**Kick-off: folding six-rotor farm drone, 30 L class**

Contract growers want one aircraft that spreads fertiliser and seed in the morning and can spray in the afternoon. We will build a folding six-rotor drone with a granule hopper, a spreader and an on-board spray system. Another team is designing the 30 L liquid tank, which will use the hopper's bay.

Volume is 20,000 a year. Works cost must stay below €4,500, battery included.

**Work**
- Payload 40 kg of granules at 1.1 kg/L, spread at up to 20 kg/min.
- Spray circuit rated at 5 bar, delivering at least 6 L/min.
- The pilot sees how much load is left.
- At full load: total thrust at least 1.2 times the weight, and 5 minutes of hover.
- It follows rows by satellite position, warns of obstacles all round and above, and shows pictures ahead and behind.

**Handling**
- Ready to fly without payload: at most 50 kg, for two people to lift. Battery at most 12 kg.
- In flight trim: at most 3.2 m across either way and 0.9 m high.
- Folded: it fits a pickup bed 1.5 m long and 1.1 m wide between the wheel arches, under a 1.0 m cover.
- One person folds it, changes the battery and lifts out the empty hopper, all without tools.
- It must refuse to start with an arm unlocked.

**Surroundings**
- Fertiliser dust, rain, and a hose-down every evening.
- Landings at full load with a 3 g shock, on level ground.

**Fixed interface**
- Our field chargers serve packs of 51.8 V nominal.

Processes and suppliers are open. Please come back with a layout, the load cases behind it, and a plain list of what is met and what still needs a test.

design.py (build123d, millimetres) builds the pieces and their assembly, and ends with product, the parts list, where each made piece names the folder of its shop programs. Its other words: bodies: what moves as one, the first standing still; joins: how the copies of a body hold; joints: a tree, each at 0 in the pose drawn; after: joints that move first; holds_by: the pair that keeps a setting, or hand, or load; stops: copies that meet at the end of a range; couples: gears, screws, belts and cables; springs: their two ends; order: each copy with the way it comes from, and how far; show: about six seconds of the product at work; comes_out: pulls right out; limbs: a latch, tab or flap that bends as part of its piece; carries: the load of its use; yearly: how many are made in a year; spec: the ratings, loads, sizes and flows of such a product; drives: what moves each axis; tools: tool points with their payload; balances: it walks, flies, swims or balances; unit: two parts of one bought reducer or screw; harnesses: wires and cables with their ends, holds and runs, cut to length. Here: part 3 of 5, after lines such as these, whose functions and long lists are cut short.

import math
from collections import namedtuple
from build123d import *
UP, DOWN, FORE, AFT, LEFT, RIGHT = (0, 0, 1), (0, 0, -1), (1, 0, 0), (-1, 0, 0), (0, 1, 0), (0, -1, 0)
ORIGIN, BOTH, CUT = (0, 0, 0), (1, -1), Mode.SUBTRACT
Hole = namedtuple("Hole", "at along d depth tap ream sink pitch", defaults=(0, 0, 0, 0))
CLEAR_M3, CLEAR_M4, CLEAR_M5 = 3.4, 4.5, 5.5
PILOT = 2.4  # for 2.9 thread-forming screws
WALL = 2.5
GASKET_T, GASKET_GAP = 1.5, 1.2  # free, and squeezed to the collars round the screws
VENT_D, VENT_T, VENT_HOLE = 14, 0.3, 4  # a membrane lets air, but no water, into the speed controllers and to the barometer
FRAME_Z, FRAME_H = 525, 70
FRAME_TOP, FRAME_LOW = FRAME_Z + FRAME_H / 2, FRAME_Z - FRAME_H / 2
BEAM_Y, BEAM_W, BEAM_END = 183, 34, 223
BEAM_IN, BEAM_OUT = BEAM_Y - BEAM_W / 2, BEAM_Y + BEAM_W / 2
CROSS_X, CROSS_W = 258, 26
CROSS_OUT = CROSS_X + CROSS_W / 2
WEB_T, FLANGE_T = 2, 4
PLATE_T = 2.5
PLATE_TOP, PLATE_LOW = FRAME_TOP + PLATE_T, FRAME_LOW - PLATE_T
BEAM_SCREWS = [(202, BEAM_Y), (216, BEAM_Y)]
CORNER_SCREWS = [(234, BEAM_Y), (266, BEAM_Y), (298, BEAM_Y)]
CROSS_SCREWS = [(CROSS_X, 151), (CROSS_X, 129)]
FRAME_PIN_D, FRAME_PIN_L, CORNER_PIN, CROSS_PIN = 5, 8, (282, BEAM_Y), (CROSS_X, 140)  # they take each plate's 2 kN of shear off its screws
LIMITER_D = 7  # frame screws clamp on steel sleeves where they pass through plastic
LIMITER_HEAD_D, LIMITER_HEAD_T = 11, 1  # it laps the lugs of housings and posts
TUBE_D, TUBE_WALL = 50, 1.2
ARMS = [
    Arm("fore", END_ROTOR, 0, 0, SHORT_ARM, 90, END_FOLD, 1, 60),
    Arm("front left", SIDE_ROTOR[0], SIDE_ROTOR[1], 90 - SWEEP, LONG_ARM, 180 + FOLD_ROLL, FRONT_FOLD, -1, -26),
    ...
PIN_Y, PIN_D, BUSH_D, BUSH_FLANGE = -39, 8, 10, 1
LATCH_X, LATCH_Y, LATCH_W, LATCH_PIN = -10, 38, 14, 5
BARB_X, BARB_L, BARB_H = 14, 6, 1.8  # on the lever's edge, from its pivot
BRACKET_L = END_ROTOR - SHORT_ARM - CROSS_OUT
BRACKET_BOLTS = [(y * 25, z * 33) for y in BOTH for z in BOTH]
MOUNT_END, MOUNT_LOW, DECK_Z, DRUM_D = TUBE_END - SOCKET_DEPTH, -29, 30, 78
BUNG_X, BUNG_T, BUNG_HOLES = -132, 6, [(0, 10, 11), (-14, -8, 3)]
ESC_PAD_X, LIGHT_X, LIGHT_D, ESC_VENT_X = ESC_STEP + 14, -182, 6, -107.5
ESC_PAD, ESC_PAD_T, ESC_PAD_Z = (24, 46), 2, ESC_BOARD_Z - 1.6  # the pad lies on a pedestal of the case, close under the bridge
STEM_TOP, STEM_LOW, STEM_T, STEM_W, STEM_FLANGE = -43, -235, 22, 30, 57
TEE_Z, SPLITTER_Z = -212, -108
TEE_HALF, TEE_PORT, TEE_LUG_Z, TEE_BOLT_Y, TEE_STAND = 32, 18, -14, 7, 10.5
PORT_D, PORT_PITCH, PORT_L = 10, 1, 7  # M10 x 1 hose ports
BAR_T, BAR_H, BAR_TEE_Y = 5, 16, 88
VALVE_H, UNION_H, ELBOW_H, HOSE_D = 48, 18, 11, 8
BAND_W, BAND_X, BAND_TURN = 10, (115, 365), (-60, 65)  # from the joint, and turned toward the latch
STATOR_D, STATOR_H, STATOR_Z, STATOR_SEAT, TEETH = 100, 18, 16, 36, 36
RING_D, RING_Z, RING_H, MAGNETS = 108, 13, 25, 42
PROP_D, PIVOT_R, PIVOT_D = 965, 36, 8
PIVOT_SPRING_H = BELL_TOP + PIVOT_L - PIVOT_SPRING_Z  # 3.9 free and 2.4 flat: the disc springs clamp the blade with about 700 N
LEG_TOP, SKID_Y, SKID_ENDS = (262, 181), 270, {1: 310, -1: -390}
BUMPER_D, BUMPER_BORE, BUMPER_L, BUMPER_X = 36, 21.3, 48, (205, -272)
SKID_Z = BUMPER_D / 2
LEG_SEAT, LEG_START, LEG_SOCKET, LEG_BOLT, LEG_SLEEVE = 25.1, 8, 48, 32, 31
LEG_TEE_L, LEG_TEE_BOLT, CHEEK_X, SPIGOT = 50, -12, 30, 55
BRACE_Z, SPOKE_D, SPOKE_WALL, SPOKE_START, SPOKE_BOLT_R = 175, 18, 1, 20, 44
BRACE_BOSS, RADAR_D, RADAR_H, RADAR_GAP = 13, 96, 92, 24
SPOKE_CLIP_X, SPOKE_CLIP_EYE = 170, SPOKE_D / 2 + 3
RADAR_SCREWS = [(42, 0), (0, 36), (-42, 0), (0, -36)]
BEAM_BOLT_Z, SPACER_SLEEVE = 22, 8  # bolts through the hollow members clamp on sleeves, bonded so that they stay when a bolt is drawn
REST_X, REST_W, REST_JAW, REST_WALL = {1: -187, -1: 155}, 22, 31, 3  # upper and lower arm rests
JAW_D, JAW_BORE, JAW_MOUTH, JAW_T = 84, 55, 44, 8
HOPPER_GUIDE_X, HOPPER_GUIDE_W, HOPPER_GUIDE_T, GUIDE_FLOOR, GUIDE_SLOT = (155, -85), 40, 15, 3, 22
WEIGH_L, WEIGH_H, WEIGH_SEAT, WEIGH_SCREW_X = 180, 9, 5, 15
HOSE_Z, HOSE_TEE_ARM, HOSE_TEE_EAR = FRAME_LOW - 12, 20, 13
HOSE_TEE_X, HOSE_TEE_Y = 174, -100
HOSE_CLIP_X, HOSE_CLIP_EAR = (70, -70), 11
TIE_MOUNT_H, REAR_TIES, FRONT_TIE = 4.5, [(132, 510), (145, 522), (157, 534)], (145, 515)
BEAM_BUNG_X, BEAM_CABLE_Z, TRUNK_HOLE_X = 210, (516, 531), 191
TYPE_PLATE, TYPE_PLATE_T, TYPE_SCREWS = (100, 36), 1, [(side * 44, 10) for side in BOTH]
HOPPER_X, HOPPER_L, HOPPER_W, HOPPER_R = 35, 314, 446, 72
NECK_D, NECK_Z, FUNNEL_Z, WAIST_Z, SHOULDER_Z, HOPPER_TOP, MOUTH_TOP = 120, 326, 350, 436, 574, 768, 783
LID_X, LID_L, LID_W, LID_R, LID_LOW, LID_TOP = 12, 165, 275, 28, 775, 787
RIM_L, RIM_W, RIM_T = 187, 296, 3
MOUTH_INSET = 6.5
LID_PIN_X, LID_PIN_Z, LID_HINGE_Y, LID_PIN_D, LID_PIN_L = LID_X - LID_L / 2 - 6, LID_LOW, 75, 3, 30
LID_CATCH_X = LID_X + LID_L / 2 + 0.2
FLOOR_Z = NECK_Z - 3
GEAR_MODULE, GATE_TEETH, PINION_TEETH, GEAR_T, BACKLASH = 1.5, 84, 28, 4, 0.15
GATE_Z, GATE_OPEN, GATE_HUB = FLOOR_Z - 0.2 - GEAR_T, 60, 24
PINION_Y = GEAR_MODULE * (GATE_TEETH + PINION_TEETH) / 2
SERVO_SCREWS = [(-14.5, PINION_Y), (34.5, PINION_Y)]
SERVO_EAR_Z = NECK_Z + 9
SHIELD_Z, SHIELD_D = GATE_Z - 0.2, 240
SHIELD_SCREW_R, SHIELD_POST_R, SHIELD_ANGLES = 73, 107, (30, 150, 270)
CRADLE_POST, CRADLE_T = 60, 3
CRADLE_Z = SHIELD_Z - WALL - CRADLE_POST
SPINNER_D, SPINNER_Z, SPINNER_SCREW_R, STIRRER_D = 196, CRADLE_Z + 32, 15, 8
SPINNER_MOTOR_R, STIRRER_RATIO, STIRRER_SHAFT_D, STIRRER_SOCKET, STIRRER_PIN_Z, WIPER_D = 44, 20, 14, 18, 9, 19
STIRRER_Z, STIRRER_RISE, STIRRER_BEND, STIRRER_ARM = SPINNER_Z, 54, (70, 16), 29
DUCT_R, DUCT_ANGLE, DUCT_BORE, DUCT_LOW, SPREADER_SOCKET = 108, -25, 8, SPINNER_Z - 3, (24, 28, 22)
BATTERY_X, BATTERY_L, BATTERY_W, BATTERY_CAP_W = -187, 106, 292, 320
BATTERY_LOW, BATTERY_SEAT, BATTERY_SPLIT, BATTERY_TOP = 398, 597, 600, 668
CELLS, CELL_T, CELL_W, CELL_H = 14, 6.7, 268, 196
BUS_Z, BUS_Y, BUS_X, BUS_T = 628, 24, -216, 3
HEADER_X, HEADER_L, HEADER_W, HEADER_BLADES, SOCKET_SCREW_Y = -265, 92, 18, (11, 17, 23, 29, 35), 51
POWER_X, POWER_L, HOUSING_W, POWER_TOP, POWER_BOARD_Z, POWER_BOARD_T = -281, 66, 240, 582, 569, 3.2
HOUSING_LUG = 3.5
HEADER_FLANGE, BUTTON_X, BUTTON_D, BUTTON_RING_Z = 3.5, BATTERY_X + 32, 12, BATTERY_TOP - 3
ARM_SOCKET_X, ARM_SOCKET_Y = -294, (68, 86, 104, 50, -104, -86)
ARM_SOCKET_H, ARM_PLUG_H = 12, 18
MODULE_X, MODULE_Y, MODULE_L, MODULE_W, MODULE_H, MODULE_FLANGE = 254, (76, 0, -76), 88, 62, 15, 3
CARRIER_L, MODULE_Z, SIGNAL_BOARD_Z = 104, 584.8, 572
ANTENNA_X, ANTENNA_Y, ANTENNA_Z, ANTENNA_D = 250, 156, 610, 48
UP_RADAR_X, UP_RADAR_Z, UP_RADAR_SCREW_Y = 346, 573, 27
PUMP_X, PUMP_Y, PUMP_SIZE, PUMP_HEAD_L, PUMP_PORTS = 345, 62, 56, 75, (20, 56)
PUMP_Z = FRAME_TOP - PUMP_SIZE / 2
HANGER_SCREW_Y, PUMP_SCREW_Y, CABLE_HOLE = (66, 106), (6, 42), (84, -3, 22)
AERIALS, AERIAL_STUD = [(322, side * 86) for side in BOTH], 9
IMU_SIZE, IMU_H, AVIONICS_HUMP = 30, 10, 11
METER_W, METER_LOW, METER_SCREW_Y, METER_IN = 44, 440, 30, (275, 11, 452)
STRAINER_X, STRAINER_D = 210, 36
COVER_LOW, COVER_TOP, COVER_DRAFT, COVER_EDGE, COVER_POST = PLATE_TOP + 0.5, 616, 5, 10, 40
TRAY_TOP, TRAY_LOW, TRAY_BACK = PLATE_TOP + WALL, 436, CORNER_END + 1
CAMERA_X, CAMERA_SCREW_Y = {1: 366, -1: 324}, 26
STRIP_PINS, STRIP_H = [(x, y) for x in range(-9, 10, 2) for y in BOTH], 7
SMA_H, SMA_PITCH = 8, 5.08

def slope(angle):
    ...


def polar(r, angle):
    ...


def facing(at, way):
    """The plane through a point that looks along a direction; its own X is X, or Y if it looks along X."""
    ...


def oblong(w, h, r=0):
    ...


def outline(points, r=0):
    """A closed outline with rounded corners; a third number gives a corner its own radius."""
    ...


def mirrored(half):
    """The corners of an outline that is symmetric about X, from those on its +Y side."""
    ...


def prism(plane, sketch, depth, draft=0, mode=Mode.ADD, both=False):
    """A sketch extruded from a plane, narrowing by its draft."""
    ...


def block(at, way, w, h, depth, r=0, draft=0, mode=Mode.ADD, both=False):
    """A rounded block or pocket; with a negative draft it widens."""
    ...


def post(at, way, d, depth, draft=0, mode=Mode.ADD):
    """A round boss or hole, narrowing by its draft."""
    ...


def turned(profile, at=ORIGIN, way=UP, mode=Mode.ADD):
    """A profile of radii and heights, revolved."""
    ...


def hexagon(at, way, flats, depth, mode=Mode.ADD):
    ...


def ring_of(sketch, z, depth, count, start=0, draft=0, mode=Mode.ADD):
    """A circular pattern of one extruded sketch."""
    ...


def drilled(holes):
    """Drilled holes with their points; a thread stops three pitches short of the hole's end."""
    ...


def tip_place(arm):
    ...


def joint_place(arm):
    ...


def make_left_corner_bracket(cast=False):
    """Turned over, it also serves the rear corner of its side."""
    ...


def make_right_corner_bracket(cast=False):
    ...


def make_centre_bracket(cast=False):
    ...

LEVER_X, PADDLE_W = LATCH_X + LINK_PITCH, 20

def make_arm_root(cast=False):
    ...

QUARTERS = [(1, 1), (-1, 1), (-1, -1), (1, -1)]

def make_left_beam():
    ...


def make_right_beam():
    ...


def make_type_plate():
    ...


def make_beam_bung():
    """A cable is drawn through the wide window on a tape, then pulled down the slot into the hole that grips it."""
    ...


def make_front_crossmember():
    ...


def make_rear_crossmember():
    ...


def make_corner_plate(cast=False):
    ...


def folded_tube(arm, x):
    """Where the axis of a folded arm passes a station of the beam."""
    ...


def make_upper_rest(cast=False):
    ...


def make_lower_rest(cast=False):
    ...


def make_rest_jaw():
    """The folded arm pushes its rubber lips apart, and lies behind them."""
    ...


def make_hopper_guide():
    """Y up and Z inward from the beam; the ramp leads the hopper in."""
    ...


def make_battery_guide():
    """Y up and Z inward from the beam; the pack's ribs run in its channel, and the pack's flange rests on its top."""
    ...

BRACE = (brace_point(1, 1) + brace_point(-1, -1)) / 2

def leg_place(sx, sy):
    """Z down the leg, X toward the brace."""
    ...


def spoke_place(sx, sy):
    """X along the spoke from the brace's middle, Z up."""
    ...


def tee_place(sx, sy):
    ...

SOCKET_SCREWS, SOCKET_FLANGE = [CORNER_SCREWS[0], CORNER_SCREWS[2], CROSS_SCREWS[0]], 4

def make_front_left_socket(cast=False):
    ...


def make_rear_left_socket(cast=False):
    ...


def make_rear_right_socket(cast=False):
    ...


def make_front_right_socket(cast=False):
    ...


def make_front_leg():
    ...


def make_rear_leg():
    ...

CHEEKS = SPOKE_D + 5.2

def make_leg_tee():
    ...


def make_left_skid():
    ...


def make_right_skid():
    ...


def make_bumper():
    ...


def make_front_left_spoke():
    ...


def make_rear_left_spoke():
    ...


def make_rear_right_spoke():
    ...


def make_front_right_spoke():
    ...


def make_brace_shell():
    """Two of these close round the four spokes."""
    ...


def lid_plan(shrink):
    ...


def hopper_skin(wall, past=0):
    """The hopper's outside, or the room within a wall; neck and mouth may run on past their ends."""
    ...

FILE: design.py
def make_hopper():
    with BuildPart() as hopper:
        add(hopper_skin(0, -0.1))
        add(hopper_skin(WALL, 1), mode=CUT)
    return hopper.part


def hinge_holes(d):
    return [Hole((LID_PIN_X, side * (LID_HINGE_Y + LID_PIN_L / 2 + 1), LID_PIN_Z), (0, -side, 0), d, LID_PIN_L + 3) for side in BOTH]


RIM_HOLES, LID_HOLES = hinge_holes(LID_PIN_D), hinge_holes(LID_PIN_D + 0.2)
CATCH_W = 24


def make_hopper_rim(cast=False):
    high = MOUTH_TOP - HOPPER_TOP
    with BuildPart() as rim:
        block((LID_X, 0, HOPPER_TOP), UP, RIM_L, RIM_W, RIM_T, 38, 10)
        prism(Plane.XY.offset(HOPPER_TOP), lid_plan(MOUTH_INSET - 3), high, 1)
        prism(Plane.XY.offset(HOPPER_TOP), lid_plan(MOUTH_INSET - 0.6), high, 1, CUT)
        for y in (side * LID_HINGE_Y + lug * (LID_PIN_L / 2 - 2.5) for side in BOTH for lug in BOTH):
            with BuildPart():
                prism(facing((LID_PIN_X, y, LID_PIN_Z), RIGHT), outline([(-4.2, -5), (4.2, -5), (3.8, 4, 3.5), (-3.8, 4, 3.5)]), 3, both=True)
                block((LID_PIN_X, y, LID_PIN_Z - 6), UP, 12, 5, 12, 0, 1, Mode.INTERSECT)
        block((LID_CATCH_X - 0.5, 0, HOPPER_TOP), UP, 3, CATCH_W + 3, RIM_T, 0, 2, CUT)
        barb = outline([(0.3, 0), (2.9, 0), (2.2, high + 8), (0.8, high + 8), (-1.2, high + 4.7), (-1.2, high + 4.1), (0, high + 4.1)])
        prism(facing((LID_CATCH_X, 0, HOPPER_TOP), RIGHT), barb, CATCH_W / 2, both=True)
        if not cast:
            drilled(RIM_HOLES)
    return rim.part


def make_hopper_lid(cast=False):
    high = LID_TOP - LID_LOW
    with BuildPart() as lid:
        prism(Plane.XY.offset(LID_LOW), lid_plan(0), high, 1)
        for side in BOTH:
            block((LID_PIN_X + 4, side * LID_HINGE_Y, LID_PIN_Z), UP, 8, LID_PIN_L - 12, 3, 0, 1)
            post((LID_PIN_X, side * LID_HINGE_Y - LID_PIN_L / 2 + 5.3, LID_PIN_Z), LEFT, 7, LID_PIN_L - 10.6)
        prism(Plane.XY.offset(LID_LOW), lid_plan(WALL), high - WALL, 1, CUT)
        bead = facing((0, 0, LID_TOP - WALL), DOWN)
        prism(bead, lid_plan(MOUTH_INSET), LID_TOP - WALL - MOUTH_TOP, 3)
        prism(Plane.XY.offset(MOUTH_TOP), lid_plan(MOUTH_INSET + 2.2), LID_TOP - WALL - MOUTH_TOP, 3, CUT)
        if not cast:
            drilled(LID_HOLES)
    return lid.part


def outlet():
    with BuildSketch(mode=Mode.PRIVATE) as sector:
        Circle(52)
        Circle(16, mode=CUT)
        Polygon((0, 0), polar(80, -26), polar(80, 26), align=None, mode=Mode.INTERSECT)
        fillet(sector.vertices(), 3)
    return sector.sketch


COLLAR_H, COLLAR_EAR = 14, 4


def make_hopper_collar():
    r = NECK_D / 2
    with BuildPart() as collar:
        turned([(r, NECK_Z), (r + 3.6, NECK_Z), (r + 3.3, NECK_Z + COLLAR_H), (r, NECK_Z + COLLAR_H)])
        ring_of(outline(mirrored([(r - 3, 20, 0), (SHIELD_SCREW_R + 7, 6)]), 5), NECK_Z, COLLAR_EAR, len(SHIELD_ANGLES), SHIELD_ANGLES[0], 2)
        post((0, 0, NECK_Z), UP, NECK_D, COLLAR_H, -0.6, CUT)
        for angle in SHIELD_ANGLES:
            post((*polar(SHIELD_SCREW_R, angle), NECK_Z), UP, CLEAR_M4, COLLAR_EAR, -2, CUT)
    return collar.part


def make_spreader_housing():
    """Three lips centre it on the outside of the moulded collar; nothing enters the blown neck, whose bore is not held to size."""
    floor, lip = NECK_Z - FLOOR_Z, NECK_D / 2 + 3.9
    with BuildSketch(mode=Mode.PRIVATE) as plate:
        Circle(SHIELD_SCREW_R + 7)
        with Locations((10, PINION_Y - 6)):
            RectangleRounded(70, 48, 10)
    with BuildPart() as bowl:
        prism(Plane.XY.offset(FLOOR_Z), plate.sketch, floor, 1)
        ring_of(Pos(lip + WALL / 2, 0) * oblong(WALL, 20, 1), NECK_Z, 6, len(SHIELD_ANGLES), SHIELD_ANGLES[0] + 60, 4)
        post((0, 0, FLOOR_Z), DOWN, GATE_HUB, GEAR_T + 2, 0.5)
        post((0, 0, NECK_Z), DOWN, WIPER_D, BUNG_T, 0.5, CUT)
        post((0, 0, NECK_Z - BUNG_T), DOWN, STIRRER_D + 4, floor + GEAR_T + 2 - BUNG_T, -1, CUT)
        ring_of(outlet(), FLOOR_Z, floor, 2, 0, 3, CUT)
        post((0, PINION_Y, FLOOR_Z), UP, 14, floor, 2, CUT)
        for at in SERVO_SCREWS:
            post((*at, NECK_Z), UP, 7, SERVO_EAR_Z - NECK_Z, 1)
            post((*at, FLOOR_Z), UP, PILOT + 0.1, SERVO_EAR_Z - FLOOR_Z, 0.5, CUT)
        for angle in SHIELD_ANGLES:
            post((*polar(SHIELD_SCREW_R, angle), FLOOR_Z), UP, CLEAR_M4, floor, -2, CUT)
    return bowl.part


def spur_gear(teeth, start):
    """Involute teeth of 20 degrees, the first at the angle start."""
    pitch = GEAR_MODULE * teeth / 2
    base, root, tip = pitch * math.cos(math.radians(20)), pitch - 1.25 * GEAR_MODULE, pitch + GEAR_MODULE
    involute = lambda r: math.tan(a := math.acos(min(base / r, 1))) - a
    half = lambda r: math.degrees((math.pi * GEAR_MODULE / 2 - BACKLASH) / (2 * pitch) + involute(pitch) - involute(r))
    with BuildSketch(mode=Mode.PRIVATE) as gear:
        edges = []
        for k in range(teeth):
            mid, step = start + 360 * k / teeth, 360 / teeth
            edges += [Edge.make_three_point_arc(*[polar(r, mid + side * half(r)) for r in (root, pitch, tip)]) for side in BOTH]
            edges += [Edge.make_line(polar(tip, mid - half(tip)), polar(tip, mid + half(tip))), Edge.make_line(polar(root, mid + half(root)), polar(root, mid + step - half(root)))]
        make_face(edges)
    return gear.sketch


def make_gate():
    with BuildPart() as gate:
        prism(Plane.XY, spur_gear(GATE_TEETH, 0), GEAR_T)
        post(ORIGIN, UP, GATE_HUB + 0.2, GEAR_T, mode=CUT)
        ring_of(outlet(), 0, GEAR_T, 2, -GATE_OPEN, 3, CUT)
    return gate.part


SPLINE_D, SPLINE_FLAT = 6, 4.6


def servo_spline(z, depth, mode=Mode.ADD):
    with BuildSketch(mode=Mode.PRIVATE) as section:
        Circle(SPLINE_D / 2)
        Rectangle(SPLINE_FLAT, SPLINE_D + 1, mode=Mode.INTERSECT)
    prism(Plane.XY.offset(z), section.sketch, depth, mode=mode)


def make_pinion():
    with BuildPart() as pinion:
        prism(Plane.XY, spur_gear(PINION_TEETH, 180 / PINION_TEETH), GEAR_T)
        servo_spline(1, GEAR_T, CUT)
        post(ORIGIN, UP, CLEAR_M3, 1, mode=CUT)
    return pinion.part


def make_spreader_shield():
    """It carries the gate's rim, and keeps the granules down, away from the blades. The motor's lead crosses their stream inside its duct."""
    r, under = SHIELD_D / 2, SHIELD_Z - WALL
    with BuildPart() as shield:
        turned([(55, under), (55.2, SHIELD_Z), (r - 0.25, SHIELD_Z, 3), (r, SHIELD_Z - 10), (r - 2.2, SHIELD_Z - 10), (r - 2.6, under, 1)])
        for angle in SHIELD_ANGLES:
            post((*polar(SHIELD_SCREW_R, angle), SHIELD_Z), UP, 9.5, FLOOR_Z - SHIELD_Z, 2)
            post((*polar(SHIELD_SCREW_R, angle), under), DOWN, 12, HEXAGONS[4][1], 2)
            hexagon((*polar(SHIELD_SCREW_R, angle), under), DOWN, HEXAGONS[4][0] + 0.1, HEXAGONS[4][1], CUT)
            post((*polar(SHIELD_SCREW_R, angle), under), UP, CLEAR_M4, FLOOR_Z - under, -1, CUT)
            post((*polar(SHIELD_POST_R, angle - 30), under), UP, CLEAR_M4, WALL, -2, CUT)
        post((0, PINION_Y, under), UP, 9, WALL, -2, CUT)
        post((*polar(DUCT_R, DUCT_ANGLE), under), DOWN, DUCT_BORE + 2 * WALL + 1, under - DUCT_LOW, 0.6)
        post((*polar(DUCT_R, DUCT_ANGLE), DUCT_LOW), UP, DUCT_BORE, SHIELD_Z - DUCT_LOW, -0.6, CUT)
    return shield.part


def make_motor_cradle():
    with BuildPart() as cradle:
        with BuildSketch() as star:
            Circle(28)
            with PolarLocations(SHIELD_POST_R / 2, 3):
                SlotCenterToCenter(SHIELD_POST_R, 18)
            fillet(star.vertices().filter_by(lambda v: math.hypot(v.X, v.Y) < 30), 8)
        extrude(amount=CRADLE_T)
        for angle in SHIELD_ANGLES:
            post((*polar(SHIELD_POST_R, angle - 30), 0), UP, CLEAR_M4, CRADLE_T, mode=CUT)
            post((*polar(SPINNER_SCREW_R, angle), 0), UP, CLEAR_M4, CRADLE_T, mode=CUT)
    return cradle.part


def make_spreader_disc():
    with BuildPart() as disc:
        post(ORIGIN, UP, SPINNER_D, CRADLE_T, 5)
        ring_of(Pos(SPINNER_D / 4 + 10, 0) * oblong(SPINNER_D / 2 - 24, 2.4, 1), CRADLE_T, 17, 6, 0, 1)
        post(ORIGIN, UP, STIRRER_SHAFT_D + 1, CRADLE_T, -1, CUT)
        for angle in SHIELD_ANGLES:
            post((*polar(SPINNER_SCREW_R, angle), 0), UP, CLEAR_M4, CRADLE_T, -2, CUT)
    return disc.part


def make_stirrer():
    angle, radius = STIRRER_BEND
    with BuildPart() as rod:
        with BuildLine(Plane.XZ):
            Line((0, 0), (0, STIRRER_RISE))
            bend = JernArc((0, STIRRER_RISE), (0, 1), radius, -angle)
            PolarLine(bend @ 1, STIRRER_ARM, 90 - angle)
        with BuildSketch():
            Circle(STIRRER_D / 2)
        sweep()
        post((0, -STIRRER_D, STIRRER_PIN_Z), LEFT, LID_PIN_D, 2 * STIRRER_D, mode=CUT)
    return rod.part


def make_stirrer_wiper():
    """It keeps grit out of the hub, and follows a rod that runs off centre."""
    return sleeve(STIRRER_D, WIPER_D + 0.4, BUNG_T)


# ---------------------------------------------------------------- standard parts

KEYS = {3: 2.5, 4: 3, 5: 4, 6: 4}


def cap_screw(d, length):
    head = {3: 5.5, 4: 7, 5: 8.5}[d] / 2
    with BuildPart() as screw:  # ISO 4762
        turned([(0, -length), (0.38 * d, -length), (d / 2, 0.12 * d - length), (d / 2, 0), (head, 0), (head, 0.9 * d), (0.9 * head, d), (0, d)])
        hexagon((0, 0, d), DOWN, KEYS[d], 0.55 * d, CUT)
    return screw.part


def button_screw(d, length):
    with BuildPart() as screw:  # ISO 7380
        turned([(0, -length), (0.38 * d, -length), (d / 2, 0.12 * d - length), (d / 2, 0), (0.95 * d, 0), (0.95 * d, 0.08 * d), (0.86 * d, 0.22 * d), (0.39 * d, 0.55 * d), (0, 0.55 * d)])
        hexagon((0, 0, 0.55 * d), DOWN, 0.6 * d, 0.35 * d, CUT)
    return screw.part


def countersunk_screw(d, length):
    head = 1.12 * d
    with BuildPart() as screw:  # ISO 10642
        turned([(0, -length), (0.38 * d, -length), (d / 2, 0.12 * d - length), (d / 2, d / 2 - head), (head, 0), (0, 0)])
        hexagon(ORIGIN, DOWN, 0.625 * d, 0.4 * d, CUT)
    return screw.part


def tapping_screw(length):
    with BuildPart() as screw:  # 2.9 pan head
        turned([(0, -length), (0.3, -length), (1.45, 2.3 - length), (1.45, 0), (2.75, 0), (2.75, 1.4), (1.8, 2.4), (0, 2.4)])
        hexagon((0, 0, 2.4), DOWN, 2, 1.3, CUT)
    return screw.part


HEXAGONS = {4: (7, 2.8), 6: (10, 4)}  # across flats, head height

def hex_screw(d, length):
    with BuildPart() as screw:  # ISO 4017
        turned([(0, -length), (0.38 * d, -length), (d / 2, 0.12 * d - length), (d / 2, 0), (0, 0)])
        hexagon(ORIGIN, UP, *HEXAGONS[d])
    return screw.part


def make_thin_nut():
    with BuildPart() as nut:  # ISO 4035 M6
        hexagon(ORIGIN, UP, HEXAGONS[6][0], 3.2)
        post(ORIGIN, UP, 6, 3.2, mode=CUT)
    return nut.part


SHOULDER_THREAD = 11


def shoulder_screw(length):
    with BuildPart() as screw:  # ISO 7379, shoulder 8 f9, thread M6
        r, end = PIN_D / 2 - 0.02, -length - SHOULDER_THREAD
        turned([(0, end), (2.4, end), (3, end + 0.6), (3, -length), (r, -length), (r, 0), (6.5, 0), (6.5, 5), (6, 5.5), (0, 5.5)])
        hexagon((0, 0, 5.5), DOWN, KEYS[6], 3.3, CUT)
    return screw.part


def lock_nut(d):
    flats, body, high = {4: (7, 3.2, 5), 5: (8, 4.7, 6.2), 6: (10, 5.2, 7)}[d]
    with BuildPart() as nut:  # ISO 10511
        hexagon(ORIGIN, UP, flats, body)
        post((0, 0, body), UP, 0.94 * flats, high - body, 16)
        post(ORIGIN, UP, d, high, mode=CUT)
    return nut.part


def sleeve(bore, outside, length):
    with BuildPart() as ring:
        post(ORIGIN, UP, outside, length)
        post(ORIGIN, UP, bore, length, mode=CUT)
    return ring.part


def grooved_pin(length):
    with BuildPart() as pin:  # ISO 8740; its three ridges are drawn as a little oversize
        r = LID_PIN_D / 2 + 0.01
        turned([(0, 0), (r - 0.4, 0), (r, 1), (r, length - 1), (r - 0.4, length), (0, length)])
    return pin.part


LATCH_GRIP = 19


def make_latch_rivet():
    r = LATCH_PIN / 2
    with BuildPart() as rivet:
        turned([(0, 3), (3.2, 2.2, 3), (4.35, 0), (r, 0), (r, -LATCH_GRIP), (4.35, -LATCH_GRIP), (3.2, -LATCH_GRIP - 2.2, 3), (0, -LATCH_GRIP - 3)])
    return rivet.part


def make_hinge_bush():
    r = PIN_D / 2 + 0.02
    with BuildPart() as bush:
        turned([(r, BUSH_FLANGE), (7.5, BUSH_FLANGE), (7.5, 0), (BUSH_D / 2 + 0.025, 0), (BUSH_D / 2 + 0.025, -10.5), (BUSH_D / 2 - 0.3, -11), (r, -11)])
    return bush.part


def make_pivot_spring():
    """Three disc springs in series, as fitted."""
    bore, rim, t, step = PIVOT_D / 2 + 0.1, 9, 0.8, PIVOT_SPRING_H / 3
    with BuildPart() as stack:
        turned([(rim, 0), (rim, t), (bore + 1, step), (rim, 2 * step - t), (rim, 2 * step + t), (bore + 1, 3 * step), (bore, 3 * step), (bore, 3 * step - t),
                (rim - 1, 2 * step), (bore, step + t), (bore, step - t), (rim - 1, 0)])
    return stack.part


def make_frame_pin():
    r = FRAME_PIN_D / 2 + 0.02
    with BuildPart() as pin:  # ISO 8752, without its slit
        turned([(r - 1, 0), (r, 0), (r, 1 - FRAME_PIN_L), (r - 0.4, -FRAME_PIN_L), (r - 1, -FRAME_PIN_L)])
    return pin.part


def limiter(length):
    return sleeve(4.3, LIMITER_D + 0.06, length)


def make_housing_limiter():
    shank, head = limiter(HOUSING_LUG), sleeve(4.3, LIMITER_HEAD_D, LIMITER_HEAD_T)
    with BuildPart() as bush:
        add([shank, Pos(0, 0, HOUSING_LUG) * head])
    return bush.part


def make_cover_post():
    with BuildPart() as pillar:
        hexagon(ORIGIN, UP, 8, COVER_POST)
        post(ORIGIN, DOWN, 4, 10)
        post((0, 0, COVER_POST), DOWN, 4, 10, mode=CUT)
    return pillar.part


# ---------------------------------------------------------------- bought units


def make_stator():
    with BuildPart() as stator:
        post((0, 0, STATOR_Z), UP, 72, STATOR_H)
        post((0, 0, STATOR_Z), UP, STATOR_SEAT + 0.05, STATOR_H, mode=CUT)
        ring_of(Pos(26.5, 0) * oblong(9, 16, 4), STATOR_Z, STATOR_H, 6, mode=CUT)
        ring_of(Pos(41, 0) * oblong(12, 5.4), STATOR_Z - 3, STATOR_H + 6, TEETH)
        ring_of(Pos(STATOR_D / 2 - 1.7, 0) * oblong(3, 7), STATOR_Z, STATOR_H, TEETH)
    return stator.part


def make_magnet_ring():
    with BuildPart() as ring:
        post((0, 0, RING_Z), UP, RING_D, RING_H)
        post((0, 0, RING_Z), UP, RING_D - 3, RING_H, mode=CUT)
        ring_of(Pos(STATOR_D / 2 + 1.6, 0) * oblong(2.2, 6), STATOR_Z - 1, STATOR_H + 2, MAGNETS)
    return ring.part


def make_thermal_pad():
    with BuildPart() as pad:
        block((ESC_PAD_X, 0, ESC_PAD_Z), UP, *ESC_PAD, ESC_PAD_T)
    return pad.part


def make_vent():
    with BuildPart() as membrane:
        post(ORIGIN, UP, VENT_D, VENT_T)
    return membrane.part


def make_light_pipe():
    """It shows the controller's red and green lamps under the arm."""
    with BuildPart() as pipe:
        turned([(0, -4), (4, -4, 2.5), (5.5, 0), (LIGHT_D / 2, 0), (LIGHT_D / 2, 20.5), (LIGHT_D / 2 - 0.5, 21), (0, 21)])
    return pipe.part


SWITCH_L, MAGNET_L = 14, 10
SWITCH_X, SWITCH_R = LEVER_X + BARB_X + BARB_L - (SWITCH_L - MAGNET_L) / 2, TUBE_D / 2 - TUBE_WALL


def make_fold_switch():
    """It lies in the tube, under the south pole of the lever's magnet, and closes only when the lever is past dead centre."""
    with BuildPart() as switch:
        post(ORIGIN, FORE, 2 * SWITCH_R, SWITCH_L)
        block((0, SWITCH_R, 0), FORE, 8, 10, SWITCH_L, mode=Mode.INTERSECT)
    return switch.part


def make_fold_magnet():
    with BuildPart() as magnet:
        block((MAGNET_L / 2, 0, 0), RIGHT, MAGNET_L, MAGNET_L, 4)
    return magnet.part


def hose_nut(at, way, length=UNION_H):
    """A hose port with its union nut."""
    post(at, way, 11, length)
    hexagon(Vector(at) + Vector(way) * (length - 11), way, 13, 11)


def passage(*points):
    for a, b in zip(points, points[1:]):
        way = Vector(b) - Vector(a)
        post(Vector(a) - way.normalized(), way, 5 - 0.2 * points.index(a), way.length + 2, mode=CUT)


def swivel_stud():
    """The stud is tightened by its own hexagon; the body on it is aimed first, and is locked with it."""
    post(ORIGIN, DOWN, PORT_D, PORT_L)
    hexagon(ORIGIN, UP, 16, 3)


def make_valve():
    with BuildPart() as valve:
        swivel_stud()
        post((0, 0, 3), UP, 18, VALVE_H - UNION_H - 3)
        block((0, 0, 15), AFT, 22, 24, 36, 6)
        hose_nut((0, 0, VALVE_H - UNION_H), UP)
        passage((0, 0, -PORT_L), (0, 0, VALVE_H))
    return valve.part


def elbow_body():
    swivel_stud()
    post(ORIGIN, UP, 15, ELBOW_H + 7)


def make_nozzle():
    with BuildPart() as nozzle:
        elbow_body()
        turned([(0, 0), (6, 0), (6, 14), (10, 14), (10, 27, 2), (4.5, 27), (4, 33, 1), (0, 33)], (0, 0, ELBOW_H), FORE)
        block((16, 0, ELBOW_H), FORE, 3, 28, 9, 1)
        passage((0, 0, -PORT_L), (0, 0, ELBOW_H), (29, 0, ELBOW_H))
        block((29, 0, ELBOW_H), FORE, 1.2, 10, 5, mode=CUT)
    return nozzle.part


ELBOW_ARM = 22


def make_hose_elbow():
    with BuildPart() as elbow:
        elbow_body()
        hose_nut((0, 0, ELBOW_H), AFT, ELBOW_ARM)
        passage((0, 0, -PORT_L), (0, 0, ELBOW_H), (-ELBOW_ARM, 0, ELBOW_H))
    return elbow.part


def make_hose_union():
    with BuildPart() as union:
        post(ORIGIN, DOWN, PORT_D, PORT_L)
        hexagon(ORIGIN, UP, 13, 4)
        hose_nut(ORIGIN, UP)
        passage((0, 0, -PORT_L), (0, 0, UNION_H))
    return union.part


def make_hose_tee():
    """The run lies along Y, the branch looks along -X, the ear is on +X."""
    with BuildPart() as tee:
        block((0, 0, -7), UP, 14, 14, 14, 2)
        for way in (LEFT, RIGHT, AFT):
            hose_nut(ORIGIN, way, HOSE_TEE_ARM)
        block((HOSE_TEE_EAR - 4, 0, 0), UP, 18, 10, FRAME_LOW - HOSE_Z, 4)
        post((HOSE_TEE_EAR, 0, 0), UP, CLEAR_M4, FRAME_LOW - HOSE_Z, mode=CUT)
        passage((0, -HOSE_TEE_ARM, 0), (0, HOSE_TEE_ARM, 0))
        post(ORIGIN, AFT, 4.8, HOSE_TEE_ARM, mode=CUT)
    return tee.part


def make_hose_clip():
    """The hose runs along Y, the ear is on +X."""
    high = FRAME_LOW - HOSE_Z
    with BuildPart() as clip:
        post((0, -5, 0), LEFT, HOSE_D + 4, 10)
        block(ORIGIN, UP, 5, 10, high)
        block((HOSE_CLIP_EAR / 2, 0, high), DOWN, HOSE_CLIP_EAR + 10, 10, 3, 2)
        post((0, -5, 0), LEFT, HOSE_D, 10, mode=CUT)
        post((HOSE_CLIP_EAR, 0, high), DOWN, CLEAR_M4, 3, mode=CUT)
    return clip.part


def make_spoke_clip():
    """It shuts round a spoke, with the radar's lead in its eye."""
    with BuildPart() as clip:
        for y, d in ((0, SPOKE_D), (SPOKE_CLIP_EYE, 4)):
            post((-5, y, 0), FORE, d + 3, 10)
        block((0, -SPOKE_D / 2 - 4, -2), UP, 10, 10, 4, 2)
        post((0, -SPOKE_D / 2 - 5, 2), UP, 5.5, 1.6, 25)
        for y, d in ((0, SPOKE_D), (SPOKE_CLIP_EYE, 4)):
            post((-5, y, 0), FORE, d, 10, mode=CUT)
    return clip.part


def make_grommet():
    """Its flange lies on Z = 0, its barb behind the wall."""
    r = CABLE_HOLE[2] / 2
    with BuildPart() as grommet:
        turned([(r - 2, 1.5, 1), (r + 2, 1.5), (r + 2, 0), (r, 0), (r, -WEB_T), (r + 0.5, -WEB_T), (r - 0.5, -WEB_T - 2.5), (r - 2, -WEB_T - 2.5)])
    return grommet.part


def make_tie_mount():
    """The cable runs along X, over the bridge."""
    with BuildPart() as mount:
        block(ORIGIN, UP, 16, 11, 1.2, 1.5)
        block(ORIGIN, UP, 10, 4, TIE_MOUNT_H)
        block((0, 0, 1.2), UP, 6, 4, 1.8, mode=CUT)
    return mount.part


PUMP_MOUTH = PUMP_SIZE / 2 + 15


def make_pump():
    """Along Y from its inner end: plunger head, then the stator of its motor."""
    with BuildPart() as pump:
        block(ORIGIN, LEFT, PUMP_SIZE, PUMP_SIZE, PUMP_HEAD_L, 12)
        for side in BOTH:
            post((0, PUMP_HEAD_L / 2, 0), (side, 0, 0), 30, PUMP_SIZE / 2 + 3)
        post((0, PUMP_HEAD_L, 0), LEFT, 44, 24)
        post((0, PUMP_HEAD_L - 10, 0), LEFT, 8.05, 34, mode=CUT)
        for y in PUMP_PORTS:
            hose_nut((0, y, -PUMP_SIZE / 2), DOWN, PUMP_MOUTH - PUMP_SIZE / 2)
        passage(*[(0, PUMP_PORTS[k], z) for k, z in ((0, -PUMP_MOUTH), (0, -12), (1, -12), (1, -PUMP_MOUTH))])
        for y in PUMP_SCREW_Y:
            post((0, y, PUMP_SIZE / 2), DOWN, 4, 10, mode=CUT)
    return pump.part


def make_pump_rotor():
    with BuildPart() as rotor:
        turned([(0, -10), (4, -10), (4, 24.1), (22.5, 24.1), (22.5, 1), (26, 1), (26, 27, 2), (0, 27)], (0, PUMP_HEAD_L, 0), LEFT)
    return rotor.part


METER_PORT, METER_EAR, STRAINER_TOP = 14, 3, 472
STRAINER_SCREWS = [(STRAINER_X + 16, side * 16) for side in BOTH]


def make_flow_meter():
    x, y, z = METER_IN
    with BuildPart() as meter:
        block((x - 21, 0, METER_LOW), UP, 42, METER_W, FRAME_LOW - METER_LOW, 3)
        block((224, 0, STRAINER_TOP), UP, 34, METER_W, 62, 4)
        block((226, 0, STRAINER_TOP), UP, 26, METER_W - 4, 74, 4)
        block((CROSS_X, 0, FRAME_LOW), DOWN, 12, 2 * METER_SCREW_Y + 12, METER_EAR, 5)
        for side in BOTH:
            hose_nut((x, side * y, z), FORE, METER_PORT)
            hose_nut((CROSS_X - 14, side * METER_W / 2, HOSE_Z), (0, side, 0), METER_PORT)
            passage((x + METER_PORT, side * y, z), (CROSS_X - 14, side * y, z), (CROSS_X - 14, side * y, HOSE_Z), (CROSS_X - 14, side * (METER_W / 2 + METER_PORT), HOSE_Z))
            post((CROSS_X, side * METER_SCREW_Y, FRAME_LOW), DOWN, CLEAR_M4, METER_EAR, mode=CUT)
        for at in STRAINER_SCREWS:
            post((*at, STRAINER_TOP), UP, 4, 10, mode=CUT)
    return meter.part


STRAINER_MOUTH = STRAINER_D / 2 + 14


def make_strainer():
    z = METER_IN[2]
    with BuildPart() as strainer:
        post((STRAINER_X, 0, STRAINER_TOP), DOWN, STRAINER_D, 52)
        block((STRAINER_X + 11, 0, STRAINER_TOP), DOWN, 21, METER_W, METER_EAR, 4)
        prism(facing((STRAINER_X, 0, STRAINER_TOP - 52), DOWN), outline([polar(18 - k % 2 * 1.5, 15 * k) for k in range(24)]), 16)
        for side in BOTH:
            hose_nut((STRAINER_X, 0, z), (0, side, 0), STRAINER_MOUTH)
        post((STRAINER_X, 0, z + 8), DOWN, STRAINER_D - 8, 50, mode=CUT)
        passage((STRAINER_X, -STRAINER_MOUTH, z), (STRAINER_X, STRAINER_MOUTH, z))
        for at in STRAINER_SCREWS:
            post((*at, STRAINER_TOP), DOWN, CLEAR_M4, METER_EAR, mode=CUT)
    return strainer.part


def make_radar():
    with BuildPart() as radar:
        turned([(0, RADAR_GAP), (RADAR_D / 2 + 2, RADAR_GAP, 2), (RADAR_D / 2 + 2, RADAR_GAP + 12), (RADAR_D / 2, RADAR_GAP + 12), (RADAR_D / 2 - 2, RADAR_GAP + RADAR_H, 16), (0, RADAR_GAP + RADAR_H)], way=DOWN)
        for x, y in RADAR_SCREWS:
            post((x, y, -WALL), DOWN, 9, RADAR_GAP)
            post((x, y, -WALL), DOWN, 4, 10, mode=CUT)
        post((0, 0, -RADAR_GAP - 6), FORE, 10, RADAR_D / 2 + 10)
    return radar.part


def make_upward_radar():
    with BuildPart() as radar:
        block(ORIGIN, UP, 48, 44, 16, 6, 3)
        fillet(radar.edges().group_by(Axis.Z)[-1], 2)
        block(ORIGIN, UP, 10, 2 * UP_RADAR_SCREW_Y + 10, WALL, 5)
        for side in BOTH:
            post((0, side * UP_RADAR_SCREW_Y, 0), UP, CLEAR_M3, WALL, mode=CUT)
    return radar.part


def make_antenna():
    r = ANTENNA_D / 2
    with BuildPart() as antenna:
        turned([(0, -8), (6, -8), (6, 0), (r, 0), (r, 11, 1), (r - 1.5, 11), (r - 2, 15, 2), (18.5, 15), (16.5, 58, 4), (0, 58)])
    return antenna.part


def make_aerial():
    with BuildPart() as aerial:
        turned([(0, AERIAL_STUD), (3, AERIAL_STUD), (3, 0), (7, 0), (7, -14), (5, -18), (4, -110, 3), (0, -110)])
    return aerial.part


def make_inertial_unit():
    with BuildPart() as sensor:
        block(ORIGIN, DOWN, IMU_SIZE, IMU_SIZE, IMU_H, 3)
    return sensor.part


def make_camera():
    """It hangs from Z = 0 and looks along X."""
    with BuildPart() as camera:
        block((-14, 0, -14), FORE, 124, 28, 28, 8)
        turned([(0, 0), (11, 0), (10, 7), (7, 7), (6, 5), (0, 6)], (14, 0, -14), FORE)
        for y in (-49, -30, 30, 49):
            post((14, y, -14), AFT, 16, 4, 40, CUT)
        for side in BOTH:
            post((0, side * CAMERA_SCREW_Y, 0), DOWN, 4, 10, mode=CUT)
        post(ORIGIN, UP, 8, 4)
    return camera.part


def make_weighing_bar():
    with BuildPart() as bar:
        block((0, 0, 1.5), UP, WEIGH_L, 20, WEIGH_H - 1.5, 3)
        block(ORIGIN, UP, 2 * WEIGH_SCREW_X + 16, 20, 2)
        for side in BOTH:
            block((side * (WEIGH_L / 2 - 31), 0, WEIGH_H), UP, 58, 19, SHOULDER_Z - FRAME_TOP - WEIGH_H, 3)
            post((side * WEIGH_SCREW_X, 0, 0), UP, CLEAR_M4, WEIGH_H, mode=CUT)
            post((side * WEIGH_SCREW_X, 0, WEIGH_SEAT), UP, 8, WEIGH_H, mode=CUT)
    return bar.part


def header_blades(z, depth, play, mode):
    for side in BOTH:
        for y in HEADER_BLADES:
            block((0, side * y, z), UP, 11 + play, 1.2, depth, mode=mode)
        for x in BOTH:
            post((x * 3, side * 3, z), UP, 1.5, depth, mode=mode)


def make_battery_header():
    high = BATTERY_SEAT - POWER_BOARD_Z - POWER_BOARD_T - 1
    with BuildPart() as header:
        block(ORIGIN, UP, HEADER_W, HEADER_L, high, 7)
        block(ORIGIN, UP, HEADER_W + 2 * HEADER_FLANGE, HEADER_L + 2 * HEADER_FLANGE, POWER_TOP - WALL - GASKET_GAP - POWER_BOARD_Z - POWER_BOARD_T, 7 + HEADER_FLANGE)
        header_blades(high, 17, 0, Mode.ADD)
    return header.part


def make_battery_socket():
    with BuildPart() as socket:
        block(ORIGIN, UP, 22, 2 * SOCKET_SCREW_Y + 8, BUS_Z - BATTERY_SPLIT, 6)
        header_blades(0, 15, 1, CUT)
        for y in (side * y for side in BOTH for y in HEADER_BLADES):
            block((0, y, 0), UP, 15.2, 4.4, 2.6, 0, 30, CUT)
        for x, y in QUARTERS:
            post((3 * x, 3 * y, 0), UP, 4.7, 2.6, 30, CUT)
        for side in BOTH:
            post((0, side * SOCKET_SCREW_Y, 0), UP, 3, 8, mode=CUT)
            post((0, side * BUS_Y, BUS_Z - BATTERY_SPLIT), DOWN, 5, 10, mode=CUT)
    return socket.part


def make_cell_stack():
    with BuildPart() as stack:
        block(ORIGIN, UP, CELLS * CELL_T - 2, CELL_W - 8, CELL_H)
        for k in range(CELLS):
            block(((k + 0.5 - CELLS / 2) * CELL_T, 0, 0), UP, CELL_T - 0.6, CELL_W, CELL_H - 4)
    return stack.part


CELL_TOP = BATTERY_LOW + WALL + CELL_H


def make_battery_manager():
    with BuildPart() as manager:
        block((BATTERY_X, 0, CELL_TOP), UP, 88, 240, 8, 4)
        block((BATTERY_X + 8, 0, CELL_TOP), UP, 50, 150, 22, 3)
        post((BUTTON_X, 0, CELL_TOP), UP, BUTTON_D, BATTERY_TOP + 1 - CELL_TOP)
        turned([(BUTTON_D / 2 - 1, -1), (BUTTON_D, -1), (BUTTON_D, 1), (BUTTON_D / 2 - 1, 1)], (BUTTON_X, 0, BUTTON_RING_Z), mode=CUT)
        for side in BOTH:
            post((BUS_X, side * BUS_Y, CELL_TOP), UP, 14, BUS_Z - CELL_TOP)
            post((BUS_X, side * BUS_Y, BUS_Z), DOWN, 5, 10, mode=CUT)
    return manager.part


def make_button_ring():
    with BuildPart() as ring:  # O-ring 10 x 1.5
        Torus(5.75, 0.75)
    return ring.part


def make_arm_socket():
    with BuildPart() as socket:
        block(ORIGIN, DOWN, 26, 14, ARM_SOCKET_H, 6)
        block((0, 0, -3), DOWN, 22, 10, ARM_SOCKET_H, 4, mode=CUT)
    return socket.part


def make_arm_plug():
    with BuildPart() as plug:
        block((0, 0, -3), DOWN, 22, 10, ARM_SOCKET_H, 4)
        block((0, 0, -ARM_SOCKET_H), DOWN, 26, 14, ARM_PLUG_H, 6, 2)
    return plug.part


def make_module_socket():
    with BuildPart() as strip:
        with BuildSketch():
            Rectangle(20.4, 4)
            with Locations(STRIP_PINS):
                Rectangle(0.7, 0.7, mode=CUT)
        extrude(amount=STRIP_H)
    return strip.part


def make_coax_socket():
    with BuildPart() as jack:  # SMA, 1/4-36
        block(ORIGIN, UP, 7, 7, 1.6)
        post(ORIGIN, UP, 6.35, SMA_H)
        post((0, 0, SMA_H), DOWN, 4.6, 1.9, mode=CUT)
    return jack.part


def make_servo():
    """About its shaft, at the hopper's heights."""
    mid = (SERVO_SCREWS[0][0] + SERVO_SCREWS[1][0]) / 2
    with BuildPart() as servo:
        block((mid, 0, NECK_Z + 0.5), UP, 40, 20, 37, 2)
        block((mid, 0, SERVO_EAR_Z), UP, 56, 18, WALL, 2)
        for x, y in SERVO_SCREWS:
            post((x, 0, SERVO_EAR_Z), UP, CLEAR_M3, WALL, mode=CUT)
        post((0, 0, NECK_Z), UP, SPLINE_D + 0.05, 10, mode=CUT)
    return servo.part


def make_servo_shaft():
    with BuildPart() as shaft:
        servo_spline(GATE_Z + 1, GEAR_T)
        post((0, 0, FLOOR_Z), UP, SPLINE_D, NECK_Z + 10 - FLOOR_Z)
        post((0, 0, GATE_Z + 1), UP, 3, 9, mode=CUT)
    return shaft.part


SPINNER_H = SPINNER_Z - CRADLE_Z


def make_spreader_motor():
    with BuildPart() as motor:
        r = SPINNER_MOTOR_R
        turned([(0, 0), (r, 0), (r, 7), (r - 4, 7), (r - 4, SPINNER_H - 12.1), (10.03, SPINNER_H - 12.1), (10.03, 4), (0, 4)])
        for angle in SHIELD_ANGLES:
            post((*polar(SPINNER_SCREW_R, angle), 0), UP, 4, 9, mode=CUT)
    return motor.part


def make_spreader_rotor():
    with BuildPart() as rotor:
        r = SPINNER_MOTOR_R
        turned([(0, 4), (10, 4), (10, SPINNER_H - 12), (r - 3.5, SPINNER_H - 12), (r - 3.5, 8), (r, 8), (r, SPINNER_H - 9), (22, SPINNER_H - 8), (21, SPINNER_H), (0, SPINNER_H)])
        post((0, 0, SPINNER_H), DOWN, STIRRER_SHAFT_D + 0.06, SPINNER_H, mode=CUT)
        for angle in SHIELD_ANGLES:
            post((*polar(SPINNER_SCREW_R, angle), SPINNER_H), DOWN, 4, 9, mode=CUT)
    return rotor.part


def make_stirrer_shaft():
    """The slow output of the spreader's gear motor, inside its hollow rotor."""
    with BuildPart() as shaft:
        post((0, 0, 4), UP, STIRRER_SHAFT_D, SPINNER_H + STIRRER_SOCKET - 4)
        post((0, 0, SPINNER_H), UP, STIRRER_D + 0.05, STIRRER_SOCKET, mode=CUT)
        post((0, -STIRRER_SHAFT_D, SPINNER_H + STIRRER_PIN_Z), LEFT, LID_PIN_D, 2 * STIRRER_SHAFT_D, mode=CUT)
    return shaft.part


def make_spreader_socket():
    with BuildPart() as receptacle:
        block(ORIGIN, UP, *SPREADER_SOCKET, 4)
    return receptacle.part


# ---------------------------------------------------------------- places


def on(at, way=UP):
    return facing(at, way).location


def row(points, z, way=UP):
    return [on((x, y, z), way) for x, y in points]


def within(places, *inner):
    return [place * local for place in places for local in inner]


def placed(piece, places):
    return [place * piece for place in places]


def jaw_place(arm, up, side):
    face = REST_X[up] + side * up * REST_W / 2
    tube = folded_tube(arm, face + side * up * JAW_T / 2)
    return Plane((face, side * tube.Y, tube.Z), x_dir=(0, side, 0), z_dir=(side * up, 0, 0)).location


END_ARMS, SIDE_ARMS, VALVE_ARMS = (0, 3), (1, 2, 4, 5), (0, 0, 1, 2, 3, 3, 4, 5)
TIPS, JOINTS = [tip_place(arm) for arm in ARMS], [joint_place(arm) for arm in ARMS]
END_TIPS = [TIPS[k] for k in END_ARMS]
PINS = [joint * Pos(0, PIN_Y, 0) * Rot(180 * (arm.roll > 90), 0, 0) for joint, arm in zip(JOINTS, ARMS)]
DECKS = within(TIPS, Pos(0, 0, DECK_Z))
ROTORS = [Pos(arm.x, arm.y, FRAME_Z + DECK_Z) * Rot(0, 0, arm.blades) for arm in ARMS]
PIVOTS = [Rot(0, 0, angle) * Pos(PIVOT_R, 0, 0) for angle in (0, 180)]
TEE_X = -STEM_T / 2 - TEE_STAND
TEES = [tip * Pos(TEE_X - BAR_T * (k in END_ARMS), y, TEE_Z) for k, tip in enumerate(TIPS) for y in ((BAR_TEE_Y, -BAR_TEE_Y) if k in END_ARMS else (0,))]
SPLITTERS = within(END_TIPS, Pos(TEE_X, 0, SPLITTER_Z))
STEM_TEES = [tip * Pos(TEE_X, 0, SPLITTER_Z if k in END_ARMS else TEE_Z) for k, tip in enumerate(TIPS)]
TEE_ENDS = [Plane((0, side * TEE_HALF, 0), x_dir=DOWN, z_dir=(0, side, 0)).location for side in BOTH]
TEE_BOLTS = [Pos(0, side * TEE_BOLT_Y, TEE_LUG_Z) for side in BOTH]
BAND_ARMS = (*range(6), *SIDE_ARMS)
BAND_TURNS = [BAND_TURN[0] * (k in (1, 5)) for k in range(6)] + [BAND_TURN[1]] * len(SIDE_ARMS)
BANDS = [TIPS[k] * Rot(turn * (1 if ARMS[k].roll < 90 else -1), 0, 0) * on((BAND_X[i // 6] - ARMS[k].length, 0, 0), FORE) for i, (k, turn) in enumerate(zip(BAND_ARMS, BAND_TURNS))]
BEAM_BUNGS = [on((x, side * BEAM_Y, FRAME_Z), FORE) for x in (BEAM_BUNG_X, -BEAM_BUNG_X - BUNG_T) for side in BOTH]
GROMMETS = [*[on((CROSS_X + face * CROSS_W / 2, side * CABLE_HOLE[0], FRAME_Z + CABLE_HOLE[1]), (face, 0, 0)) for face in BOTH for side in BOTH], on((TRUNK_HOLE_X, -BEAM_IN, FRAME_Z), LEFT)]
TIE_MOUNTS = [*[on((-CROSS_OUT, side * y, z), AFT) for side in BOTH for y, z in REAR_TIES], on((CROSS_OUT, *FRONT_TIE), FORE)]
TYPE_PLACE = on((0, -BEAM_OUT, FRAME_Z), RIGHT)
FLIPS = [Rot(0, 0, 0), Rot(0, 180, 0), Rot(0, 0, 180), Rot(180, 0, 0)]
ENDS = {1: Rot(0, 0, 0), -1: Rot(0, 0, 180)}
LEGS, LEG_TEES, SPOKES = ([place(*q) for q in QUARTERS] for place in (leg_place, tee_place, spoke_place))
BEAM_FITTINGS = [(x, side) for x in (*HOPPER_GUIDE_X, BATTERY_X) for side in BOTH]
GUIDES = [Plane((x, side * BEAM_IN, FRAME_Z), x_dir=(side, 0, 0), z_dir=(0, -side, 0)).location for x, side in BEAM_FITTINGS]
RESTS = {up: [Plane((REST_X[up], side * BEAM_OUT, FRAME_Z), x_dir=(0, side, 0), z_dir=(side * up, 0, 0)).location for side in BOTH] for up in BOTH}
REST_FOOT = REST_WALL + REST_W / 2 * slope(0.5)
HOSE_TEES = [Pos(HOSE_TEE_X, BEAM_Y, HOSE_Z), Pos(HOSE_TEE_X, -BEAM_Y, HOSE_Z), Pos(CROSS_X, HOSE_TEE_Y, HOSE_Z) * Rot(0, 0, -90), Pos(-HOSE_TEE_X, BEAM_Y + HOSE_TEE_EAR / 2, HOSE_Z) * Rot(0, 0, -90)]
HOSE_CLIPS = [*[Pos(x, side * (BEAM_Y + HOSE_CLIP_EAR / 2), HOSE_Z) * Rot(0, 0, -90 * side) for side in BOTH for x in HOSE_CLIP_X],
              *[Pos(HOSE_CLIP_EAR - CROSS_X, y, HOSE_Z) * Rot(0, 0, 180) for y in (HOSE_TEE_EAR - HOSE_TEE_Y, METER_SCREW_Y)]]
PUMPS = [turn * Pos(end * PUMP_X, PUMP_Y, PUMP_Z) for end, turn in ENDS.items()]
CAMERAS = [turn * Pos(CAMERA_X[end], 0, TRAY_LOW) for end, turn in ENDS.items()]
POSTS = [turn * Pos(end * ANTENNA_X, ANTENNA_Y, PLATE_TOP) for end, turn in ENDS.items()]
MODULES = [Pos(MODULE_X, y, MODULE_Z) for y in MODULE_Y]
ARM_SOCKETS = [Pos(ARM_SOCKET_X, y, POWER_BOARD_Z) for y in ARM_SOCKET_Y]
IMU = MODULES[1] * Pos(-6, 0, MODULE_H - 2.2 + AVIONICS_HUMP)
SPREADER = Pos(HOPPER_X, 0, 0)
DUCT = SPREADER * Pos(*polar(DUCT_R, DUCT_ANGLE), SHIELD_Z)


def corners(points, quarters=QUARTERS):
    return [(sx * x, sy * y) for sx, sy in quarters for x, y in points]


def circle(r, turn=0):
    return [polar(r, angle + turn) for angle in SHIELD_ANGLES]


if __name__ == "__main__":
    assembly = Compound(children=[
        Pos(CROSS_X, 0, FRAME_Z) * make_front_crossmember(),  # Front crossmember-1
        Pos(-CROSS_X, 0, FRAME_Z) * make_rear_crossmember(),  # Rear crossmember-1
        Pos(0, BEAM_Y, FRAME_Z) * make_left_beam(),  # Left beam-1
        Pos(0, -BEAM_Y, FRAME_Z) * make_right_beam(),  # Right beam-1
        *placed(make_beam_bung(), BEAM_BUNGS),  # Beam bung
        TYPE_PLACE * make_type_plate(),  # Type plate-1
        *placed(button_screw(3, 6), within([TYPE_PLACE], *row(TYPE_SCREWS, TYPE_PLATE_T))),  # Type plate screw
        *placed(make_left_corner_bracket(), JOINTS[1:3]),  # Left corner bracket
        *placed(make_right_corner_bracket(), JOINTS[4:]),  # Right corner bracket
        *placed(make_centre_bracket(), JOINTS[::3]),  # Centre bracket
        *placed(button_screw(5, 35), within(JOINTS[::3], *[on((-BRACKET_L - CROSS_W, y, z), AFT) for y, z in BRACKET_BOLTS])),  # Bracket bolt
        *placed(sleeve(5.3, SPACER_SLEEVE, CROSS_W - WEB_T), within(JOINTS[::3], *[on((-BRACKET_L - CROSS_W, y, z), FORE) for y, z in BRACKET_BOLTS])),  # Bracket sleeve
        *placed(make_grommet(), GROMMETS),  # Grommet
        *placed(make_corner_plate(), within([Pos(0, 0, FRAME_Z + side * (FRAME_H + PLATE_T) / 2) for side in BOTH], *FLIPS)),  # Corner plate
        *placed(make_frame_pin(), row(corners([CORNER_PIN, CROSS_PIN]), PLATE_TOP) + row(corners([CORNER_PIN, CROSS_PIN]), PLATE_LOW, DOWN)),  # Frame pin
        *placed(cap_screw(4, 8), row(corners(BEAM_SCREWS + CROSS_SCREWS[:1]) + corners(CORNER_SCREWS[:2], QUARTERS[1:3]), PLATE_TOP)),  # Upper plate screw
        *placed(cap_screw(4, 8), row(corners(BEAM_SCREWS + CROSS_SCREWS[1:]), PLATE_LOW, DOWN)),  # Lower plate screw
        *placed(make_hopper_guide(), GUIDES[:4]),  # Hopper guide
        *placed(make_battery_guide(), GUIDES[4:]),  # Battery guide
        *placed(make_upper_rest(), RESTS[1]),  # Upper rest
        *placed(make_lower_rest(), RESTS[-1]),  # Lower rest
        *placed(make_rest_jaw(), [jaw_place(arm, up, side) for arm, up in zip(ARMS[1:3], BOTH) for side in BOTH]),  # Rest jaw
        *placed(sleeve(4.3, SPACER_SLEEVE, BEAM_W - WEB_T), within(GUIDES, *[on((0, z * BEAM_BOLT_Z, 0), DOWN) for z in BOTH])),  # Guide sleeve
        *placed(cap_screw(4, 50), within(GUIDES, *[Pos(0, z * BEAM_BOLT_Z, GUIDE_FLOOR) for z in BOTH])),  # Guide bolt
        *placed(lock_nut(4), [on((x, side * (BEAM_OUT + REST_FOOT * (x in REST_X.values())), FRAME_Z + z * BEAM_BOLT_Z), (0, side, 0)) for x, side in BEAM_FITTINGS for z in BOTH]),  # Guide nut
        *placed(make_weighing_bar(), [Pos(HOPPER_X, side * BEAM_Y, FRAME_TOP) for side in BOTH]),  # Weighing bar
        *placed(cap_screw(4, 12), within([SPREADER], *row(corners([(WEIGH_SCREW_X, BEAM_Y)]), FRAME_TOP + WEIGH_SEAT))),  # Weighing screw

        LEGS[0] * make_front_left_socket(),  # Front left socket-1
        LEGS[1] * make_rear_left_socket(),  # Rear left socket-1
        LEGS[2] * make_rear_right_socket(),  # Rear right socket-1
        LEGS[3] * make_front_right_socket(),  # Front right socket-1
        *placed(cap_screw(4, 12), row(corners(SOCKET_SCREWS), PLATE_LOW - SOCKET_FLANGE, DOWN)),  # Socket screw
        *placed(make_front_leg(), LEGS[::3]),  # Front leg
        *placed(make_rear_leg(), LEGS[1:3]),  # Rear leg
        *placed(make_leg_tee(), LEG_TEES),  # Leg tee

        *placed(cap_screw(4, 40), within(within(LEGS, Pos(0, 0, LEG_BOLT)) + within(LEG_TEES, Pos(0, 0, LEG_TEE_BOLT)), on((0, LEG_SLEEVE / 2 + 0.03, 0), LEFT))),  # Leg bolt
        *placed(lock_nut(4), within(within(LEGS, Pos(0, 0, LEG_BOLT)) + within(LEG_TEES, Pos(0, 0, LEG_TEE_BOLT)), on((0, -LEG_SLEEVE / 2 - 0.03, 0), RIGHT))),  # Leg nut
        Location() * make_left_skid(),  # Left skid-1
        Location() * make_right_skid(),  # Right skid-1
        *placed(make_bumper(), [Pos(x, side * SKID_Y, SKID_Z) for side in BOTH for x in BUMPER_X]),  # Bumper
        SPOKES[0] * make_front_left_spoke(),  # Front left spoke-1
        SPOKES[1] * make_rear_left_spoke(),  # Rear left spoke-1
        SPOKES[2] * make_rear_right_spoke(),  # Rear right spoke-1
        SPOKES[3] * make_front_right_spoke(),  # Front right spoke-1
        *placed(cap_screw(4, 30), within(LEG_TEES, on((CHEEK_X, CHEEKS / 2, 0), LEFT))),  # Spoke bolt
        *placed(lock_nut(4), within(LEG_TEES, on((CHEEK_X, -CHEEKS / 2, 0), RIGHT))),  # Spoke nut
        SPOKES[3] * Pos(SPOKE_CLIP_X, 0, 0) * make_spoke_clip(),  # Spoke clip-1
        *placed(make_brace_shell(), [on(BRACE, UP), on(BRACE, DOWN)]),  # Brace shell
        *placed(cap_screw(4, 35), within(SPOKES, on((SPOKE_BOLT_R, 0, BRACE_BOSS)))),  # Brace bolt
        *placed(lock_nut(4), within(SPOKES, on((SPOKE_BOLT_R, 0, -BRACE_BOSS), DOWN))),  # Brace nut
        on(BRACE) * make_radar(),  # Radar-1
        *placed(cap_screw(4, 12), within([on(BRACE)], *row(RADAR_SCREWS, WALL))),  # Radar screw

        *placed(make_arm_root(), JOINTS),  # Arm root
